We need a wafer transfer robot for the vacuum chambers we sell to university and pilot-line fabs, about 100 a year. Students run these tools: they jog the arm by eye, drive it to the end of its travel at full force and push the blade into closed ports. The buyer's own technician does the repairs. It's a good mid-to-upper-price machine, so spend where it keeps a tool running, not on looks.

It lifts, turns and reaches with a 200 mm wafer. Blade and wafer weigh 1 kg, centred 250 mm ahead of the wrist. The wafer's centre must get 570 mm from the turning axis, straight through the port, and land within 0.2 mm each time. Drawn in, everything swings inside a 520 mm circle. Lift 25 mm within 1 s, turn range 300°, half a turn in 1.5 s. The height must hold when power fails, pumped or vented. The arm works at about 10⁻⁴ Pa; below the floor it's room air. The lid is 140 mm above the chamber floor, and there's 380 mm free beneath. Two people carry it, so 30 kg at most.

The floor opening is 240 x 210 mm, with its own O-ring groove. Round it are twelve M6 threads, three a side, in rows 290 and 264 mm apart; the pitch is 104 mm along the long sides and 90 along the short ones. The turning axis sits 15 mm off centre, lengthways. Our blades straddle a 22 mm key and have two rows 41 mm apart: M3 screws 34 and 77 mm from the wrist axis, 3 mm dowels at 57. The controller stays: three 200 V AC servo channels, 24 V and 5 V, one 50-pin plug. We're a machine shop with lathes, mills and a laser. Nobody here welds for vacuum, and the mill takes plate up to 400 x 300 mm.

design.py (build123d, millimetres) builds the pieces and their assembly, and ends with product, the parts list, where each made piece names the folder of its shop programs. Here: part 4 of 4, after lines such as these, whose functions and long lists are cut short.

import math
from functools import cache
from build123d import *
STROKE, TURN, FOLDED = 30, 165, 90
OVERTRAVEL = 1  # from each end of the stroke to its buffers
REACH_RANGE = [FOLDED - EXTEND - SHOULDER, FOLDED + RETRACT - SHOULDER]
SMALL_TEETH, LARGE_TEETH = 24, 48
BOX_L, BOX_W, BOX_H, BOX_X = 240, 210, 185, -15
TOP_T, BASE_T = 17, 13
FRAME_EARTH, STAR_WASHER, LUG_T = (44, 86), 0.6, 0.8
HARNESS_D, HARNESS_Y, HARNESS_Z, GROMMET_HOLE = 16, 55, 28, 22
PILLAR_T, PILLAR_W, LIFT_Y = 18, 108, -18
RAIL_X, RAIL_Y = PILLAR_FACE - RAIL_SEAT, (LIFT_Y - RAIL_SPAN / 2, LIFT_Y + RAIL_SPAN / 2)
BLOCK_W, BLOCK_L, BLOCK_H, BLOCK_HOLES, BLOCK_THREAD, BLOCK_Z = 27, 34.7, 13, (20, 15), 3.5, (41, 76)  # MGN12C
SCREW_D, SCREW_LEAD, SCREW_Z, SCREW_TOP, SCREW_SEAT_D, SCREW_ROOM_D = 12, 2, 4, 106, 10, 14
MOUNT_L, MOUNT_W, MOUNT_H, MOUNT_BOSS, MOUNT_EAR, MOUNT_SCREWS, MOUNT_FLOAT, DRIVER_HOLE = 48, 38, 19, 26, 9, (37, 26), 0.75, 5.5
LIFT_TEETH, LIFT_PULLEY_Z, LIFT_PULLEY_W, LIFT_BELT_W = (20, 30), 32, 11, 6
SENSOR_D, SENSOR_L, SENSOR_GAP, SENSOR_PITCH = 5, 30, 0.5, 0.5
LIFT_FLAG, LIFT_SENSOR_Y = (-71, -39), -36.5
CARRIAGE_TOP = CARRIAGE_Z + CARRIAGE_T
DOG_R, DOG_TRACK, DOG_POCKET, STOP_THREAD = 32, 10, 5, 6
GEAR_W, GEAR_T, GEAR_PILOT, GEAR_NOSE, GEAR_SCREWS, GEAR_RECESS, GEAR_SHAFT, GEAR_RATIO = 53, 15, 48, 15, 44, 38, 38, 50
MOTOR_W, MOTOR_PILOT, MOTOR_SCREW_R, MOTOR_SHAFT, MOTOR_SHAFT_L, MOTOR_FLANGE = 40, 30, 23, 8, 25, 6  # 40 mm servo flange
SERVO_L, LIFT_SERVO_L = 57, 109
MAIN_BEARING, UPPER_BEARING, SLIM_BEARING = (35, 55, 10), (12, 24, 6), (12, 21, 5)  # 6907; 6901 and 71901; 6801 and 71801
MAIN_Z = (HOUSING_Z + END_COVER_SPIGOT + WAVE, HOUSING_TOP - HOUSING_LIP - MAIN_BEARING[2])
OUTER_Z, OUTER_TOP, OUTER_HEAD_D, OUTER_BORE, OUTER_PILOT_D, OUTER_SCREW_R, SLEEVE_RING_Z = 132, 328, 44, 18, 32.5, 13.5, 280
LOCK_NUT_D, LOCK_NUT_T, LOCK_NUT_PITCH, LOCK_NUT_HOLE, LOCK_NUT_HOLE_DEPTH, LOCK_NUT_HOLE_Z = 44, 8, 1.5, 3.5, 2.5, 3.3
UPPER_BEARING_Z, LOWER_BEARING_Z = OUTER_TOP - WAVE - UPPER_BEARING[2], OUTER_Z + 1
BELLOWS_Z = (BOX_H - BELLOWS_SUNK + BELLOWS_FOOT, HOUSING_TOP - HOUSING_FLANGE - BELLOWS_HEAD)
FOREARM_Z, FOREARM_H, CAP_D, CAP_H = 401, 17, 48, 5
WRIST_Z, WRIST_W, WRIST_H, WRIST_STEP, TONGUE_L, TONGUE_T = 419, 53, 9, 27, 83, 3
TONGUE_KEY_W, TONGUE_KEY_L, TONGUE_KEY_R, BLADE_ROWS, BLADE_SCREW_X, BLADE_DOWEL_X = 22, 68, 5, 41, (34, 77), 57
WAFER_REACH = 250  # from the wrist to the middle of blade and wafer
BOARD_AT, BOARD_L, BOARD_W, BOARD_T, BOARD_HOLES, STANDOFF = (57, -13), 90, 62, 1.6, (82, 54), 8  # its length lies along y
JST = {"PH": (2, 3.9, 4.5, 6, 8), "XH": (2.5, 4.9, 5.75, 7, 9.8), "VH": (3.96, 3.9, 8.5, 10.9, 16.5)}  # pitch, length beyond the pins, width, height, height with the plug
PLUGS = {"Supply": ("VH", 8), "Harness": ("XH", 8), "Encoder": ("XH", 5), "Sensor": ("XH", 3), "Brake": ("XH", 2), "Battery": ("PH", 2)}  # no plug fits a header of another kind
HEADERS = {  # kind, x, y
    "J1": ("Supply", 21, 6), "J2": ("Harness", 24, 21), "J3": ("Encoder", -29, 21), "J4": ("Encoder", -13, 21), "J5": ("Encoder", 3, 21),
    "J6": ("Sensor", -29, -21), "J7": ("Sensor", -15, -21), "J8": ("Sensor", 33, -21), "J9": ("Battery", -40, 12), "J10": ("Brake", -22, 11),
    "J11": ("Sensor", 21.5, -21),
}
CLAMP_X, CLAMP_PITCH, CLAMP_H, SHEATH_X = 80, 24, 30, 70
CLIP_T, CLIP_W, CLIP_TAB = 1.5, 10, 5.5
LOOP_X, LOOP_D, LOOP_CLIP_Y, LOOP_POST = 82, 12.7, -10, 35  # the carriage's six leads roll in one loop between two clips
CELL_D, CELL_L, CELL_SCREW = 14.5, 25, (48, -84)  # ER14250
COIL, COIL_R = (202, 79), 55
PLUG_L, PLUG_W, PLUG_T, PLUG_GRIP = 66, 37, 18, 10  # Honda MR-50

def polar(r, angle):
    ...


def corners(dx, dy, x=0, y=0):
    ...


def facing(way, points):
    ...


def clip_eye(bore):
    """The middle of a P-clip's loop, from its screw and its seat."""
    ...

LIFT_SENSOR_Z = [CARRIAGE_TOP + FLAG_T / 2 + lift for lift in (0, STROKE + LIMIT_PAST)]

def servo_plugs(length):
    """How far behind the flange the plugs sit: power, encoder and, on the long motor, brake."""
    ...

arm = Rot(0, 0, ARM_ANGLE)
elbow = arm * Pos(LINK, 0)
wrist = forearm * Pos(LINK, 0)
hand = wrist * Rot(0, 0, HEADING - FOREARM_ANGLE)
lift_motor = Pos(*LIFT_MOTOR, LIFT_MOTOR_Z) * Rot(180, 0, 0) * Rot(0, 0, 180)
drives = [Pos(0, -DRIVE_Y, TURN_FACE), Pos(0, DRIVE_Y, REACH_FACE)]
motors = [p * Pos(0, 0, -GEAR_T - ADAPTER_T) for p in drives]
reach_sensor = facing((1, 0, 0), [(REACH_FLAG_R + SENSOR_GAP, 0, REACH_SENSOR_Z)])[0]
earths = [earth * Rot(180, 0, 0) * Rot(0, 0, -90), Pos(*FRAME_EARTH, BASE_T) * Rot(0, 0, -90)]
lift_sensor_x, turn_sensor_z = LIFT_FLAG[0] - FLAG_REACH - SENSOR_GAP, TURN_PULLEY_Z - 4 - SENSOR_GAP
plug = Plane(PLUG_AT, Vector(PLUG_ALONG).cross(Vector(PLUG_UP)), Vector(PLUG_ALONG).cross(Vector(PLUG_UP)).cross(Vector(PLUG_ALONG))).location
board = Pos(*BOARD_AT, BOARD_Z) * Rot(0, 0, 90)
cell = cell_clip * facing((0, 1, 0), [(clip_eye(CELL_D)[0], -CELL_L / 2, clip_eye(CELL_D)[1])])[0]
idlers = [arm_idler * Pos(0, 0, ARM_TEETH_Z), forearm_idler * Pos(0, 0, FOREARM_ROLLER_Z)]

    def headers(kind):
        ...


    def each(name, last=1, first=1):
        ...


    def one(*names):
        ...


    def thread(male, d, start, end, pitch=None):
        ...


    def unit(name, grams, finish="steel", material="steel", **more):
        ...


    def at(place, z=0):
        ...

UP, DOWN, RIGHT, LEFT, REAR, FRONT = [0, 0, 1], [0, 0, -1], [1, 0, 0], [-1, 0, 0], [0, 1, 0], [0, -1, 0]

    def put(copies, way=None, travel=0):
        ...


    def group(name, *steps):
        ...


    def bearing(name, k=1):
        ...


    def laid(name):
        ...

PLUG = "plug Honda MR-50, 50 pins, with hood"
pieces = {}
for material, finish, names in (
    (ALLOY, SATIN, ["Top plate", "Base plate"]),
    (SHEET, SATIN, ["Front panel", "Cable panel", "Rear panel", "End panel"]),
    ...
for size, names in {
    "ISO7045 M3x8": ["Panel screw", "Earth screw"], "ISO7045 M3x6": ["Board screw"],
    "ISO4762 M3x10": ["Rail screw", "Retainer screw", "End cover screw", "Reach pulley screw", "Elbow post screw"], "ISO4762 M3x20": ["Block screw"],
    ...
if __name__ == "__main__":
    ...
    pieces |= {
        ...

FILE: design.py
        "Plug hood": unit(PLUG, 35, "black plastic", "ABS"), "Plug insert": unit(PLUG, 15, "#24409a plastic", "PBT-GF30"), "Plug screw": unit(PLUG, 0.3, "nickel"),
    }
    pieces["Outer shaft"]["threads"] = [thread(True, MAIN_BEARING[0], (0, 0, MAIN_Z[0] - LOCK_NUT_T - 2 - OUTER_Z), (0, 0, MAIN_Z[0] - 1.5 - OUTER_Z), LOCK_NUT_PITCH)]
    pieces["Shaft lock nut"]["threads"] = [thread(False, MAIN_BEARING[0], (0, 0, 0), (0, 0, LOCK_NUT_T), LOCK_NUT_PITCH)]

    def socket(ref):
        kind, x, y = HEADERS[ref]
        return at(board * Pos(x, y), BOARD_T + JST[PLUGS[kind][0]][4]), DOWN

    def outlet(place):
        return list(place.position), list(place.z_axis.direction)

    def servo_plug(motor, length, k):
        return outlet(motor * Pos(MOTOR_W / 2 + 10, 0, -servo_plugs(length)[k]) * Rot(0, 90, 0))

    def sheath(k):
        """Where a lead enters the harness."""
        y, z = polar(HARNESS_D / 2 - 3, 60 * k)
        return [SHEATH_X, HARNESS_Y + y, HARNESS_Z + z], RIGHT

    def lead(d, colour, fixed, riding=()):
        return {"d": d, "finish": f"{colour} rubber", "through": [["carriage", *p] for p in riding] + [["frame", *p] for p in fixed]}

    def looped(d, colour, k, riding, fixed):
        """A lead from the carriage: through its clip, round the loop and back through the frame's clip, as the k-th of the bundle."""
        (dx, dz), eye = polar(LOOP_D / 2 - 2.2, 90 + 60 * k), clip_eye(LOOP_D)[1]
        ys = (LOOP_CLIP_Y + CLIP_W / 2, LOOP_CLIP_Y - CLIP_W / 2, LOOP_CLIP_Y - 2 * CLIP_W)
        upper, lower = [([LOOP_X + dx, y, CARRIAGE_TOP + eye + dz], FRONT) for y in ys], [([LOOP_X + dx, y, BASE_T + LOOP_POST + eye - dz], REAR) for y in ys[::-1]]
        return lead(d, colour, lower + fixed, riding + upper)

    def backward(end):
        return end[0], [-v for v in end[1]]

    def lap(angle, z, r=COIL_R):
        x, y = polar(r, angle)
        return [COIL[0] + x, COIL[1] + y, z], [*polar(1, angle + 90), 0]

    lug_ends = [outlet(p * Pos(12, 0, STAR_WASHER + 2) * Rot(0, 90, 0)) for p in earths]
    lift_sensors = [outlet(p * Pos(0, 0, SENSOR_L)) for p in facing((-1, 0, 0), [(lift_sensor_x, LIFT_SENSOR_Y, z) for z in LIFT_SENSOR_Z])]
    sockets = [copy for kind in PLUGS for copy in each(f"{kind} header", len(headers(kind)))]
    product = {
        "name": "Vacuum wafer transfer robot arm, MECS UTV430",
        "yearly": 100,
        "pieces": pieces,
        "bodies": {
            "frame": [],
            "carriage": one("Carriage", "Ball nut", "Nut mount", "Flag", "Turn home sensor", "Sensor nut-3", "Turn stop", "Turn bracket", "Reach bracket", "Lead clip-1", "Clip screw-1",
                            "Sensor post", "Reach home sensor", "Sensor nut-4", "End cover", "Seal housing", "Bellows head", "Head O-ring", "Main wave washer", "Housing spacer", "Pole spacer",
                            "Outer magnet")
            + each("Rail block", 4) + each("Cheek", 2) + each("Block screw", 16) + each("Cheek dowel", 2) + each("Cheek screw", 4) + each("Nut screw", 4) + each("Flag screw", 2)
            + each("Mount washer", 4) + each("Mount screw", 4) + each("Bracket washer", 8) + each("Turn bracket screw", 4) + each("Reach bracket screw", 4) + each("Gearhead", 2)
            + each("Motor adapter", 2) + each("Gearhead lock washer", 8) + each("Gearhead screw", 8) + each("Servo motor", 2) + each("Motor screw", 6, 3) + each("Drive belt", 2)
            + each("Draw bar", 4) + each("Draw bar screw", 4) + each("End cover screw", 6) + each("Sensor post screw", 2)
            + each("Housing washer", 6) + each("Housing screw", 6) + each("Main bearing outer ring", 2) + each("Outer pole ring", 2) + each("Outer pole O-ring", 2),
            "turn shaft": one("Inner shaft", "Lower collar", "Upper collar", "Turn pulley", "Turn dog", "Limit pin", "Shoulder pulley", "Circlip", "Bearing 6801 inner ring", "Pulley flange-4")
            + each("Bearing 6901 inner ring", 2) + each("Locking bush", 2) + each("Pulley flange", 2) + each("Flange screw", 8) + each("Flange screw", 16, 13),
            "upper arm": one("Outer shaft", "Seal sleeve", "Sleeve O-ring", "Shaft spacer", "Shaft lock nut", "Reach pulley", "Pulley dowel", "Inner magnet", "Inner spacer",
                             "Inner wave washer", "Reach flag", "Pulley flange-3", "Bearing 6801 outer ring", "Shoulder hub", "Hub dowel", "Shoulder flange", "Shoulder ring", "Arm base",
                             "Arm body", "Arm cover", "Elbow plate", "Arm belt", "Arm eccentric", "Arm idler washer", "Arm idler screw", "Elbow post", "Elbow collar", "Elbow key",
                             "Preload shim-1", "Fixed flange", "Fixed pulley", "Clamp disc-1")
            + each("Main bearing inner ring", 2) + each("Reach pulley screw", 6) + each("Bearing 6901 outer ring", 2) + each("Flange screw", 12, 9) + each("Flange screw", 20, 17)
            + each("Inner pole ring", 2) + each("Inner pole O-ring", 2) + each("Hub screw", 6) + each("Shoulder screw", 6) + each("Arm dowel", 2) + each("Arm screw", 7)
            + each("Arm cover screw", 7) + each("Elbow plate screw", 3) + each("Arm idler inner ring") + each("Elbow post screw", 4)
            + each("Elbow bearing inner ring", 2) + each("Disc screw", 3),
            "forearm": one("Elbow flange", "Elbow pulley", "Elbow hub", "Elbow dowel", "Forearm", "Forearm belt", "Forearm eccentric", "Forearm idler washer", "Forearm idler screw",
                           "Forearm idler inner ring", "Forearm cover", "Elbow cap", "Wrist post", "Wrist collar", "Preload shim-2", "Clamp disc-2")
            + each("Elbow bearing outer ring", 2) + each("Elbow pulley screw", 6) + each("Forearm screw", 6) + each("Forearm cover screw", 6) + each("Elbow cap screw", 3)
            + each("Wrist post screw", 4) + each("Wrist bearing inner ring", 2) + each("Disc screw", 6, 4),
            "hand": one("Wrist pulley", "Wrist flange", "Wrist plate", "Wrist cap")
            + each("Wrist bearing outer ring", 2) + each("Wrist flange screw", 4) + each("Wrist screw", 4) + each("Wrist cap screw", 4),
            "arm idler": one("Arm idler outer ring"),
            "forearm idler": one("Forearm idler outer ring"),
            "lift screw": one("Ball screw", "Screw lock nut", "Lift screw pulley", "Lift set screw-2") + each("Support bearing inner ring", 2),
            "lift rotor": one("Lift motor rotor", "Lift motor pulley", "Lift set screw-1"),
            **{f"{axis} output": one(f"Flexspline-{k}", f"Drive pulley-{k}", f"Locking bush-{k + 2}") for k, axis in ((1, "turn"), (2, "reach"))},
            **{f"{axis} rotor": one(f"Servo rotor-{k}", f"Wave generator-{k}") + each("Wave set screw", 2 * k, 2 * k - 1) for k, axis in ((1, "turn"), (2, "reach"))},
        },
        # The plugs are drawn on their headers, of which only the header is soldered
        "joins": [[pin, seat, "press"] for seat, pins in {
            "Pillar-1": each("Pillar dowel", 2), "Cheek-1": ["Cheek dowel-1"], "Cheek-2": ["Cheek dowel-2"],
            "Outer shaft-1": one("Hub dowel", "Pulley dowel"), "Arm body-1": each("Arm dowel", 2), "Elbow pulley-1": ["Elbow bearing outer ring-1"],
            "Elbow hub-1": one("Elbow dowel", "Elbow bearing outer ring-2"), "Wrist pulley-1": each("Wrist bearing outer ring", 2),
            "Arm eccentric-1": one("Arm idler inner ring"), "Forearm eccentric-1": one("Forearm idler inner ring"),
        }.items() for pin in pins]
        + [[f"Locking bush-{k}", gripped, "clamp"] for k, pair in enumerate((
            one("Inner shaft", "Turn pulley"), one("Inner shaft", "Shoulder pulley"), one("Flexspline-1", "Drive pulley-1"), one("Flexspline-2", "Drive pulley-2")), 1) for gripped in pair]
        + [["Battery clip-1", "Encoder battery-1", "clamp"]] + [[copy, "Junction board-1", "solder"] for copy in sockets],
        "joints": [
            {"name": "lift", "type": "slide", "on": "frame", "moves": "carriage", "at": [RAIL_X, LIFT_Y, BLOCK_Z[1]], "axis": UP, "range": [-OVERTRAVEL, STROKE + OVERTRAVEL]},
            # About a degree past these two ranges the dog meets its buffer, and the limit pin's buffer the end of its slot.
            {"name": "turn", "type": "hinge", "on": "carriage", "moves": "turn shaft", "at": [0, 0, UPPER_BEARING_Z], "axis": UP, "range": [-TURN, TURN]},
            {"name": "shoulder", "type": "hinge", "on": "turn shaft", "moves": "upper arm", "at": [0, 0, UPPER_BEARING_Z], "axis": UP, "range": REACH_RANGE},
            {"name": "elbow", "type": "hinge", "on": "upper arm", "moves": "forearm", "at": at(elbow, FOREARM_Z), "axis": UP},
            {"name": "wrist", "type": "hinge", "on": "forearm", "moves": "hand", "at": at(wrist, WRIST_Z), "axis": UP},
            {"name": "arm idler", "type": "hinge", "on": "upper arm", "moves": "arm idler", "at": at(idlers[0]), "axis": UP},
            {"name": "forearm idler", "type": "hinge", "on": "forearm", "moves": "forearm idler", "at": at(idlers[1]), "axis": UP},
            {"name": "lift screw", "type": "hinge", "on": "frame", "moves": "lift screw", "at": [0, 0, BASE_T], "axis": UP},
            {"name": "lift rotor", "type": "hinge", "on": "frame", "moves": "lift rotor", "at": at(lift_motor), "axis": UP},
            *[{"name": f"{axis} {part}", "type": "hinge", "on": "carriage", "moves": f"{axis} {part}", "at": at(drive), "axis": UP}
              for axis, drive in zip(("turn", "reach"), drives) for part in ("output", "rotor")],
        ],
        "stops": [{"joint": "lift", "at": -OVERTRAVEL, "between": one("Carriage", "Lower stop")}, {"joint": "lift", "at": STROKE + OVERTRAVEL, "between": one("Carriage", "Upper stop")}],
        "couples": [
            {"follows": "lift screw", "drive": "lift", "ratio": -360 / SCREW_LEAD, "between": one("Ball screw", "Ball nut"), "unit": True},
            {"follows": "lift rotor", "drive": "lift screw", "ratio": LIFT_TEETH[1] / LIFT_TEETH[0], "between": one("Lift motor pulley", "Lift screw pulley"), "belt": "Lift belt-1"},
            {"follows": "turn output", "drive": "turn", "ratio": LARGE_TEETH / SMALL_TEETH, "between": one("Drive pulley-1", "Turn pulley"), "belt": "Drive belt-1"},
            {"follows": "reach output", "drive": "shoulder", "ratio": LARGE_TEETH / SMALL_TEETH, "between": one("Drive pulley-2", "Reach pulley"), "belt": "Drive belt-2"},
            *[{"follows": f"{axis} rotor", "drive": f"{axis} output", "ratio": -GEAR_RATIO, "between": [f"Wave generator-{k}", f"Flexspline-{k}"], "unit": True}
              for k, axis in ((1, "turn"), (2, "reach"))],
            {"follows": "elbow", "drive": "shoulder", "ratio": -LARGE_TEETH / SMALL_TEETH, "between": one("Elbow pulley", "Shoulder pulley"), "belt": "Arm belt-1", "crossed": True},
            {"follows": "wrist", "drive": "elbow", "ratio": -SMALL_TEETH / LARGE_TEETH, "between": one("Wrist pulley", "Fixed pulley"), "belt": "Forearm belt-1", "crossed": True},
            {"follows": "arm idler", "drive": "elbow", "between": one("Arm idler outer ring", "Elbow pulley"), "belt": "Arm belt-1", "crossed": True},
            {"follows": "forearm idler", "drive": "wrist", "between": one("Forearm idler outer ring", "Wrist pulley"), "belt": "Forearm belt-1", "crossed": True},
        ],
        "springs": [{"copy": "Bellows-1", "from": ["frame", [0, 0, BELLOWS_Z[0]]], "to": ["carriage", [0, 0, BELLOWS_Z[1]]]}],
        "drives": [
            {"joint": "lift", "by": one("Lift motor", "Lift motor rotor"), "rated": 1000, "peak": 2000, "speed": 42, "brake": True},
            {"joint": "turn", "by": one("Servo motor-1", "Servo rotor-1"), "rated": 3, "peak": 3, "speed": 180, "brake": False},
            {"joint": "shoulder", "by": one("Servo motor-2", "Servo rotor-2"), "rated": 3, "peak": 3, "speed": 180, "brake": False, "with": "turn"},
        ],
        "tools": [{"on": "Wrist plate-1", "at": at(hand * Pos(TONGUE_KEY_L - 5, 0), WRIST_Z + WRIST_H), "payload_kg": 1}],

        # The controller in its cabinet feeds everything through the 50-pin plug.
        # 200 V, three phases from each driver: lift motor 0.9 A, turn and reach motors 0.6 A, each on a 4 x 0.25 mm2 lead straight from the harness
        # Each driver limits its current to the peak above, and trips on a following error: lift 1.4 A (2000 N), turn and reach what gives 3 N m, set on each robot (for the wrist belt).
        # The stop button ramps the drives down within these limits, which takes up to 0.63 s with the arm out; 0.7 s after the button, its timed contactor cuts the three drivers and lets the brake close.
        # No motor is ever shorted: without power each brakes into three resistors of 82 ohms, which from full speed gives turn and reach 0.3 A, or 12 N m at most (the drive belts bear 16, the bushes 22).
        # In the plug the phases take one end, with an empty cavity between neighbours; the earth cores lie between them and the signals.
        # 24 V 1 A to J1, fused on the board: brake 0.3 A at J10, switched by the controller's brake output; lift home J6, lift limit J7, turn home J8, reach home J11, 15 mA each, to its inputs
        # 5 V 0.5 A to J2: the serial encoders of lift J3, turn J4 and reach J5, 0.1 A each, with a twisted pair to each driver
        # 3.6 V from the battery at J9, through 330 ohms and a blocking diode, keeps the encoders' count of turns; each pass of a flag's edge checks that count.
        # If it is lost, the arm is jogged in by eye; both shafts then turn together to the turn sensor, and the outer one alone to its flag's edge.
        # All this happens inside the circle that the elbow sweeps, and no stop is touched.
        # Protective earth: a core each to its own screw on the rear panel and on the base plate, and one in each motor's lead.
        # Under these two screws and every panel screw, a serrated washer bites through the anodising.
        "cables": [
            lead(HARNESS_D, "black", [([SHEATH_X, HARNESS_Y, HARNESS_Z], RIGHT), ([BOX_X + BOX_L / 2 + 5, HARNESS_Y, HARNESS_Z], RIGHT),
                                      ([156, 39, 18], [1, -0.62, -0.4]), lap(270, 8), lap(0, 8), lap(90, 8), lap(180, 24), lap(270, 25), lap(0, 25), lap(90, 28), ([125, 69, 43], FRONT),
                                      ([175, 18, 44], RIGHT),
                                      *[outlet(plug * Pos(0, depth - PLUG_L / 2) * Rot(-90, 0, 0)) for depth in (0, PLUG_GRIP)]]),
            lead(4, "black", [servo_plug(lift_motor, LIFT_SERVO_L, 0), ([-115, 84, 70], [0, 1, -0.5]), ([-100, 97, 62], [1, 0, -0.2]), ([-48, 97, 58], [1, 0, -0.3]),
                              ([-28, 90, 33], [0.4, -0.3, -1]), ([-6, 72, 16], [1, -0.6, 0]), ([42, 54, 20], [1, -0.1, 0.2]), sheath(5)]),
            looped(4, "black", 1, [servo_plug(motors[0], SERVO_L, 0), ([48, -54, 61], [0.1, 1, 0.8]), ([54, 4, 83], [0.1, 1, 0.1]), ([64, 38, 93], [1, 0.4, 0.8])],
                   [([64, 26, 57], [-1.3, 0.4, -0.2]), ([47, 39, 44], [0, 0.9, -0.9]), sheath(2)]),
            looped(4, "black", 4, [servo_plug(motors[1], SERVO_L, 0), ([66, 60, 76], [1, -0.6, 0.8]), ([84, 30, 108], [0.1, -1, 0.6])],
                   [([77, 45, 60], [-1.3, 0.5, 0.5]), ([56, 50, 47], [-0.1, 0.3, -0.8]), sheath(1)]),
            lead(2.5, "green", [lug_ends[0], ([58, 88, 50], FRONT), ([53, 73, 38], [0, -0.6, -1]), sheath(0)]),
            lead(2.5, "green", [lug_ends[1], ([52, 60, 23], [0.7, -0.5, 0.5]), ([SHEATH_X, HARNESS_Y, HARNESS_Z], RIGHT)]),
            lead(3.5, "grey", [backward(socket("J1")), ([47, 20, 52], REAR), ([53, 41, 35], [0.5, 0.8, -0.7]), sheath(3)]),
            lead(3.5, "grey", [backward(socket("J2")), ([33, 24, 46], REAR), ([44, 46, 28], [0.8, 0.6, -0.5]), sheath(4)]),
            lead(3, "grey", [servo_plug(lift_motor, LIFT_SERVO_L, 1), ([-123, 70, 141], DOWN), ([-123, 78, 35], [0.1, 0.3, -1]), ([-98, 97.5, 21], RIGHT), ([-48, 97.5, 19], RIGHT),
                             ([-14, 62, 15], [1, -1, 0]), ([18, 38, 22], [0.7, -0.8, 0.6]), ([25, 12, 50], [0.1, -1, 0.4]), ([26, -31, 53], [0.3, -1.1, -0.2]), socket("J3")]),
            lead(3, "black", [servo_plug(lift_motor, LIFT_SERVO_L, 2), ([-117, 72, 104], DOWN), ([-124, 76, 66], DOWN), ([-118, 88, 36], [0.4, 0.6, -1]), ([-96, 97.5, 26], RIGHT),
                              ([-48, 97.5, 24], RIGHT), ([-11, 66, 18], [1, -1, 0]), ([22, 41, 24], [0.7, -0.8, 0.6]), ([29, 13, 54], [0.1, -1, 0.3]),
                              ([34, -24, 51], [0.5, -1, -0.4]), socket("J10")]),
            lead(3, "grey", [lift_sensors[0], ([-123, -42, 92], [0, -0.3, -1]), ([-118, -72, 40], [0.3, -0.8, -0.8]), ([-96, -82, 18], [1, 0, -0.2]), ([-52, -70, 15], [1, 0.8, 0]),
                             ([-20, -42, 15], RIGHT), ([8, -42, 18], [1, 0, 0.4]), ([26, -44, 40], [0.7, -0.4, 0.8]), ([64, -48, 44], [1, 0.3, 0]), socket("J6")]),
            lead(3, "grey", [lift_sensors[1], ([-125, -46, 118], [0, -0.3, -1]), ([-122, -76, 46], [0.3, -0.7, -0.9]), ([-96, -86, 21], [1, 0, -0.2]), ([-54, -68, 18.5], [1, 0.9, 0]),
                             ([-20, -38, 15], RIGHT), ([6, -38, 19], [1, 0, 0.5]), ([26, -36, 45], [1, 0.1, 0.7]), ([64, -30, 44], RIGHT), socket("J7")]),
            lead(2, "red", [outlet(cell * Pos(0, 0, CELL_L)), ([56, -62, 34], [-0.6, 0.3, 1]), socket("J9")]),
            looped(3, "grey", 2, [servo_plug(motors[0], SERVO_L, 1), ([43, -70, 30], UP), ([52, -58, 62], [0.3, 0.7, 1]), ([57, 4, 80], [0.1, 1, 0.1]), ([69, 28, 94], [1, 0.4, 0.8])],
                   [([65, 21, 61], [-0.8, 0, -0.1]), ([44, -8, 52], [-0.5, -1, -0.1]), socket("J4")]),
            looped(3, "grey", 3, [servo_plug(motors[1], SERVO_L, 1), ([43, 72, 48], [0.3, 0, 1]), ([64, 66, 80], [1, -0.4, 0.9]), ([81, 32, 112], [0.1, -1, 0.6])],
                   [([66, 19, 52], [-1, 0.2, 0.3]), ([40, 3, 50], [-0.7, -1, -0.5]), socket("J5")]),
            looped(3, "grey", 5, [([DOG_R, 0, turn_sensor_z - SENSOR_L], DOWN), ([43, 3, 62], [1, 0.4, 0]), ([66, 24, 78], [0.7, 0.7, 0.9]), ([80, 30, 98], [0.3, -0.2, 1])],
                   [socket("J8")]),
            looped(3, "grey", 0, [outlet(reach_sensor * Pos(0, 0, SENSOR_L)), ([95, 22, 131], REAR), ([86, 33, 125], [-0.83, 0, -0.55]), ([77, 22, 119], FRONT)],
                   [socket("J11")]),
        ],
        "order": [
            group("inner pole 1", put("Inner pole ring-1"), put("Inner pole O-ring-1", UP, 10)),
            group("inner pole 2", put("Inner pole ring-2"), put("Inner pole O-ring-2", UP, 10)),
            group("outer pole 1", put("Outer pole ring-1"), put("Outer pole O-ring-1", UP, 10)),
            group("outer pole 2", put("Outer pole ring-2"), put("Outer pole O-ring-2", UP, 10)),
            # Each seal is stacked on its own shaft in the open, where its O-rings are seen and its fluid is dosed, and enters its bore as a cartridge, led by a bearing.
            group("inner cartridge", put("Inner shaft"), put("@inner pole 1", UP, 95), put("Inner magnet", UP, 85), put("@inner pole 2", UP, 80), put("Inner spacer", UP, 75),
                  put(bearing("Bearing 6901"), UP, 70), put("Circlip", UP, 65)),
            group("outer cartridge", put("Outer shaft"), put("Hub dowel", UP, 10), put("Pulley dowel", DOWN, 10), put(bearing("Main bearing", 2), DOWN, 185), put("Sleeve O-ring", DOWN, 160),
                  put("Seal sleeve", DOWN, 175), put("Pole spacer", DOWN, 175), put("@outer pole 2", DOWN, 170), put("Outer magnet", DOWN, 160), put("@outer pole 1", DOWN, 155),
                  put("Housing spacer", DOWN, 145), put("Shaft spacer", DOWN, 135), put(bearing("Main bearing"), DOWN, 40), put("Shaft lock nut", DOWN, 30)),
            group("seal unit", put("Seal housing"), put("@outer cartridge", DOWN, 205), put(bearing("Bearing 6801"), DOWN, 15), put("@inner cartridge", UP, 245)),
            group("bellows", put(one("Bellows foot", "Bellows", "Bellows head")), put("Foot O-ring", UP, 125), put("Head O-ring", UP, 10)),
            group("reach pulley", put("Reach pulley"), put("Reach flag", DOWN, 10), put(each("Flange screw", 20, 17), DOWN, 10), put("Pulley flange-3", UP, 10),
                  put(each("Flange screw", 12, 9), UP, 10)),
            group("turn pulley", put("Turn pulley"), put("Limit pin", UP, 15), put("Pulley flange-1", DOWN, 10), put(each("Flange screw", 4), DOWN, 10), put("Pulley flange-2", UP, 10),
                  put(each("Flange screw", 8, 5), UP, 10), put("Turn dog", DOWN, 15)),
            group("shoulder pulley", put("Shoulder pulley"), put("Pulley flange-4", DOWN, 10), put(each("Flange screw", 16, 13), DOWN, 10)),
            group("carriage", put("Carriage"), put("Flag", UP, 10), put(each("Flag screw", 2), UP, 12), put("Turn stop", UP, 20), put("Turn home sensor", DOWN, 20), put("Sensor nut-3", DOWN, 30),
                  put("Turn bracket", DOWN, 10), put("Reach bracket", UP, 10), put(each("Bracket washer", 8), DOWN, 10), put(each("Turn bracket screw", 4), DOWN, 20),
                  put(each("Reach bracket screw", 4), DOWN, 25), put("Lead clip-1", UP, 10), put("Clip screw-1", UP, 15), put(each("Draw bar", 4), UP, 10),
                  put("Sensor post", UP, 10), put(each("Sensor post screw", 2), DOWN, 25), put("Reach home sensor", RIGHT, 20), put("Sensor nut-4", RIGHT, 20)),
            group("ball screw", put(one("Ball screw", "Ball nut")), put("Nut mount", UP, 35), put(each("Nut screw", 4), DOWN, 20), put("Lift screw pulley", DOWN, 45),
                  put("Lift set screw-2", RIGHT, 20), put("Screw support", DOWN, 35), put(bearing("Support bearing", 2), DOWN, 30), put(bearing("Support bearing"), DOWN, 25),
                  put("Bearing retainer", DOWN, 15), put(each("Retainer screw", 4), DOWN, 15), put("Screw lock nut", DOWN, 15)),
            *[group(f"cheek {k}", put(f"Cheek-{k}"), put(f"Cheek dowel-{k}", UP, 10)) for k in (1, 2)],
            group("guided carriage", put("@carriage"), put("@cheek 1", DOWN, 10), put("@cheek 2", DOWN, 10), put(each("Cheek screw", 4), UP, 30)),
            group("lift", put("Pillar"), put(each("Pillar dowel", 2), UP, 10), put(each("Rail", 2), RIGHT, 10), put(each("Rail screw", 10), RIGHT, 20),
                  put(["Rail block-1", "Rail block-3"], UP, 150), put(["Rail block-2", "Rail block-4"], UP, 115), put("@guided carriage", RIGHT, 30), put(each("Block screw", 16), RIGHT, 25),
                  put(each("Lift sensor", 2), LEFT, 30), put(each("Sensor nut", 2), LEFT, 12)),
            # The wave generator is fixed on the motor's shaft in the open; the rest of the gearhead is then turned down over it.
            *[group(f"drive {k}", put(f"Motor adapter-{k}"), put(one(f"Servo motor-{k}", f"Servo rotor-{k}"), DOWN, 30), put(each("Motor screw", 2 * k + 2, 2 * k + 1), DOWN, 70),
                    put(f"Wave generator-{k}", UP, 25), put(f"Wave set screw-{2 * k - 1}", RIGHT, 30), put(f"Wave set screw-{2 * k}", REAR, 30),
                    put(one(f"Gearhead-{k}", f"Flexspline-{k}"), UP, 25), put(f"Drive pulley-{k}", UP, 25), put(f"Locking bush-{k + 2}", UP, 25))
              for k in (1, 2)],
            group("lift motor", put(one("Lift motor", "Lift motor rotor")), put("Lift motor pulley", DOWN, 20), put("Lift set screw-1", REAR, 20)),
            group("lift drive", put("Motor bridge"), put("@lift motor", UP, 30), put(each("Motor screw", 2), UP, 120)),
            group("board", put("Junction board"), put(sockets, UP, 10)),
            # The lift belt is dropped over the nut mount and hooked under the motor's pulley while the bridge is loose and pushed in; the bridge is then drawn out and screwed fast.
            group("base", put("Base plate"), put("@ball screw", UP, 15), put(each("Support screw", 4), DOWN, 25),
                  put("@lift drive", UP, 15), laid("Lift belt"), put(each("Bridge washer", 3), DOWN, 10), put(each("Bridge screw", 3), DOWN, 20),
                  put(each("Stop washer", 2), UP, 10), put(each("Lower stop post", 2), UP, 15), put(each("Lower stop", 2), UP, 15),
                  put(each("Standoff", 4), UP, 15), put("@board", UP, 10), put(each("Board screw", 4), UP, 12), put("Cable clamp", UP, 15), put(each("Clamp screw", 2), UP, 45),
                  put("Clip post", UP, 15), put("Lead clip-2", UP, 10), put("Clip screw-2", UP, 15), put("Battery clip", UP, 10), put("Encoder battery", FRONT, 25), put("Clip screw-3", UP, 15),
                  put("Frame earth washer", UP, 10), put("Frame earth lug", UP, 10), put("Frame earth screw", UP, 12)),
            group("rear panel", put("Rear panel"), put("Panel washer-25", REAR, 10), put("Earth screw", REAR, 15), put("Earth washer", FRONT, 10),
                  put("Earth lug", FRONT, 10), put("Earth nut", FRONT, 10)),
            group("cable panel", put("Cable panel"), put("Grommet", RIGHT, 15)),
            # At elbow and wrist the rib between the bearings (at the elbow, with pulley and hub screwed together) is first gauged against its collar, and the shim is picked
            # that leaves the preload. A dummy pin keeps collar and shim in line until the post pushes it out.
            group("elbow pulley", put("Elbow pulley"), put(bearing("Elbow bearing"), DOWN, 10)),
            group("elbow hub", put("Elbow hub"), put("Elbow dowel", UP, 10), put(bearing("Elbow bearing", 2), UP, 12), put("Preload shim-1", DOWN, 15), put("Elbow collar", DOWN, 15),
                  put("@elbow pulley", DOWN, 15), put("Elbow flange", DOWN, 10), put(each("Elbow pulley screw", 6), DOWN, 25), laid("Arm belt")),
            group("wrist pulley", put("Wrist pulley"), put(bearing("Wrist bearing"), DOWN, 10), put("Wrist collar", UP, 15), put("Preload shim-2", UP, 10),
                  put(bearing("Wrist bearing", 2), UP, 10), put("Wrist flange", DOWN, 10), put(each("Wrist flange screw", 4), DOWN, 10)),
            group("arm idler", put("Arm eccentric"), put(bearing("Arm idler"), UP, 18)),
            group("forearm idler", put("Forearm eccentric"), put(bearing("Forearm idler"), UP, 10)),
            group("arm body", put("Arm body"), put(each("Arm dowel", 2), DOWN, 10)),
            group("upper arm", put("Arm base"), put("Elbow post", UP, 15), put(each("Elbow post screw", 4), DOWN, 20), put("@arm body", UP, 60), put(each("Arm screw", 7), DOWN, 20)),
            group("forearm", put("Forearm"), put("Wrist post", UP, 20), put(each("Wrist post screw", 4), DOWN, 10)),
            group("forearm cover", put("Forearm cover"), put("Elbow cap", UP, 10), put(each("Elbow cap screw", 3), DOWN, 10)),
            # The flat on its foot clocks the bellows. The housing screws stay finger-tight until the draw bars are screwed home, so that the housing finds their angle without twisting it.
            put("Top plate"), put("@bellows", UP, 10), put("Neck", UP, 130), put(each("Neck screw", 6), DOWN, 30),
            put("@seal unit", UP, 220), put(each("Housing washer", 6), UP, 10), put(each("Housing screw", 6), UP, 25),
            put("Main wave washer", DOWN, 55), put("End cover", DOWN, 55), put(each("End cover screw", 6), DOWN, 20),
            # Each drive belt is hung between its large pulley's flanges now, in the open.
            put("@reach pulley", DOWN, 40), put(each("Reach pulley screw", 6), DOWN, 20), laid("Drive belt-2"), put("Lower collar", DOWN, 30), put("@turn pulley", DOWN, 30),
            put("Locking bush-1", DOWN, 20), laid("Drive belt-1"),
            put(each("Stop washer", 4, 3), DOWN, 10), put(each("Upper stop post", 2), DOWN, 15), put(each("Upper stop", 2), DOWN, 15),
            put(each("Post stud", 2), DOWN, 15), put(each("Corner post", 2), DOWN, 15),
            put("@lift", DOWN, 170), put(each("Pillar washer", 2), UP, 10), put(each("Pillar bolt", 2), UP, 30), put(each("Draw bar screw", 4), DOWN, 60),
            # To change a drive belt, the raised arm is blocked on the rim, the four draw bar screws come out, and the carriage is run down.
            # With its bracket loose and pushed in, each drive's pulley, which has no upper flange, slides up into its belt; the bracket is then drawn out.
            put("@drive 1", DOWN, 50), put("@drive 2", DOWN, 60), put(each("Gearhead lock washer", 8), DOWN, 10), put(each("Gearhead screw", 8), DOWN, 35),
            put("@base", DOWN, 150), put(each("Base screw", 5), DOWN, 30),
            *[{"put": [f"Mount {name}-{k}"], "path": [[0, 0, -30], [x, 0, 0], [0, 10 * y, 0]]} for name in ("washer", "screw") for k, (x, y) in enumerate(corners(*MOUNT_SCREWS), 1)],
            *[step for k, (side, way) in enumerate((("Front panel", FRONT), ("@cable panel", RIGHT), ("@rear panel", REAR), ("End panel", LEFT)))
              for step in (put(side, way, 15), put(each("Panel washer", 6 * k + 6, 6 * k + 1), way, 10), put(each("Panel screw", 6 * k + 6, 6 * k + 1), way, 15))],
            put("Neck O-ring", UP, 110), put("Tub", UP, 110), put(each("Tub screw", 6), UP, 60),
            put("Inner wave washer", UP, 65), put("Shoulder hub", UP, 75), put("Shoulder flange", UP, 50), put(each("Hub screw", 6), UP, 40), put("Shoulder ring", UP, 45),
            put("@upper arm", UP, 35), put(each("Shoulder screw", 6), UP, 60), put("Upper collar", UP, 80), put(bearing("Bearing 6901", 2), UP, 40),
            put("@shoulder pulley", UP, 35), put("@elbow hub", UP, 50),
            put("Locking bush-2", UP, 30),  # tightened with the arm folded and the limit pin at its place for that
            put("@arm idler", UP, 40), put("Arm idler washer", UP, 20), put("Arm idler screw", UP, 45),
            put("Elbow plate", UP, 25), put(each("Elbow plate screw", 3), UP, 15), put("Arm cover", UP, 10), put(each("Arm cover screw", 7), UP, 10),
            put("@forearm", UP, 20), put(each("Forearm screw", 6), UP, 25), put("Fixed flange", UP, 20), put("Elbow key", list(arm.x_axis.direction), 10), put("Fixed pulley", UP, 15),
            put("@wrist pulley", UP, 20), laid("Forearm belt"), put(each("Clamp disc", 2), UP, 10), put(each("Disc screw", 6), UP, 12),
            put("@forearm idler", UP, 15), put("Forearm idler washer", UP, 10), put("Forearm idler screw", UP, 20),
            put("@forearm cover", UP, 15), put(each("Forearm cover screw", 6), UP, 10), put("Wrist plate", UP, 12), put(each("Wrist screw", 4), UP, 20), put("Wrist cap", UP, 10),
            put(each("Wrist cap screw", 4), UP, 10),
            put(one("Plug hood", "Plug insert") + each("Plug screw", 2), UP, 10),
        ],
        "show": [
            {"move": {"turn": 26}, "seconds": 0.6}, {"move": {"shoulder": REACH_RANGE[0]}, "seconds": 1.2}, {"move": {"lift": STROKE}, "seconds": 0.8}, {"move": {"shoulder": 0}, "seconds": 1.2},
            {"move": {"turn": 116}, "seconds": 0.8}, {"move": {"shoulder": REACH_RANGE[0]}, "seconds": 1.2}, {"move": {"lift": 0}, "seconds": 0.8}, {"move": {"shoulder": 0}, "seconds": 1.2},
            {"move": {"turn": 0}, "seconds": 0.9},
        ],
        "stands": False,
        "mounted": ["Tub-1"],  # the rim's underside seals on an O-ring in the chamber's floor
        "spec": {
            "grams": 24000,
            "volts": 200, "watts": 200,
            "loads": [
                {"joint": "lift", "newtons": 580},  # the air in the bellows, once the chamber is pumped
                {"on": "Wrist plate-1", "newtons": 10, "way": DOWN, "at": at(hand * Pos(WAFER_REACH, 0), WRIST_Z + TONGUE_T)},  # blade and wafer
            ],
        },
    }
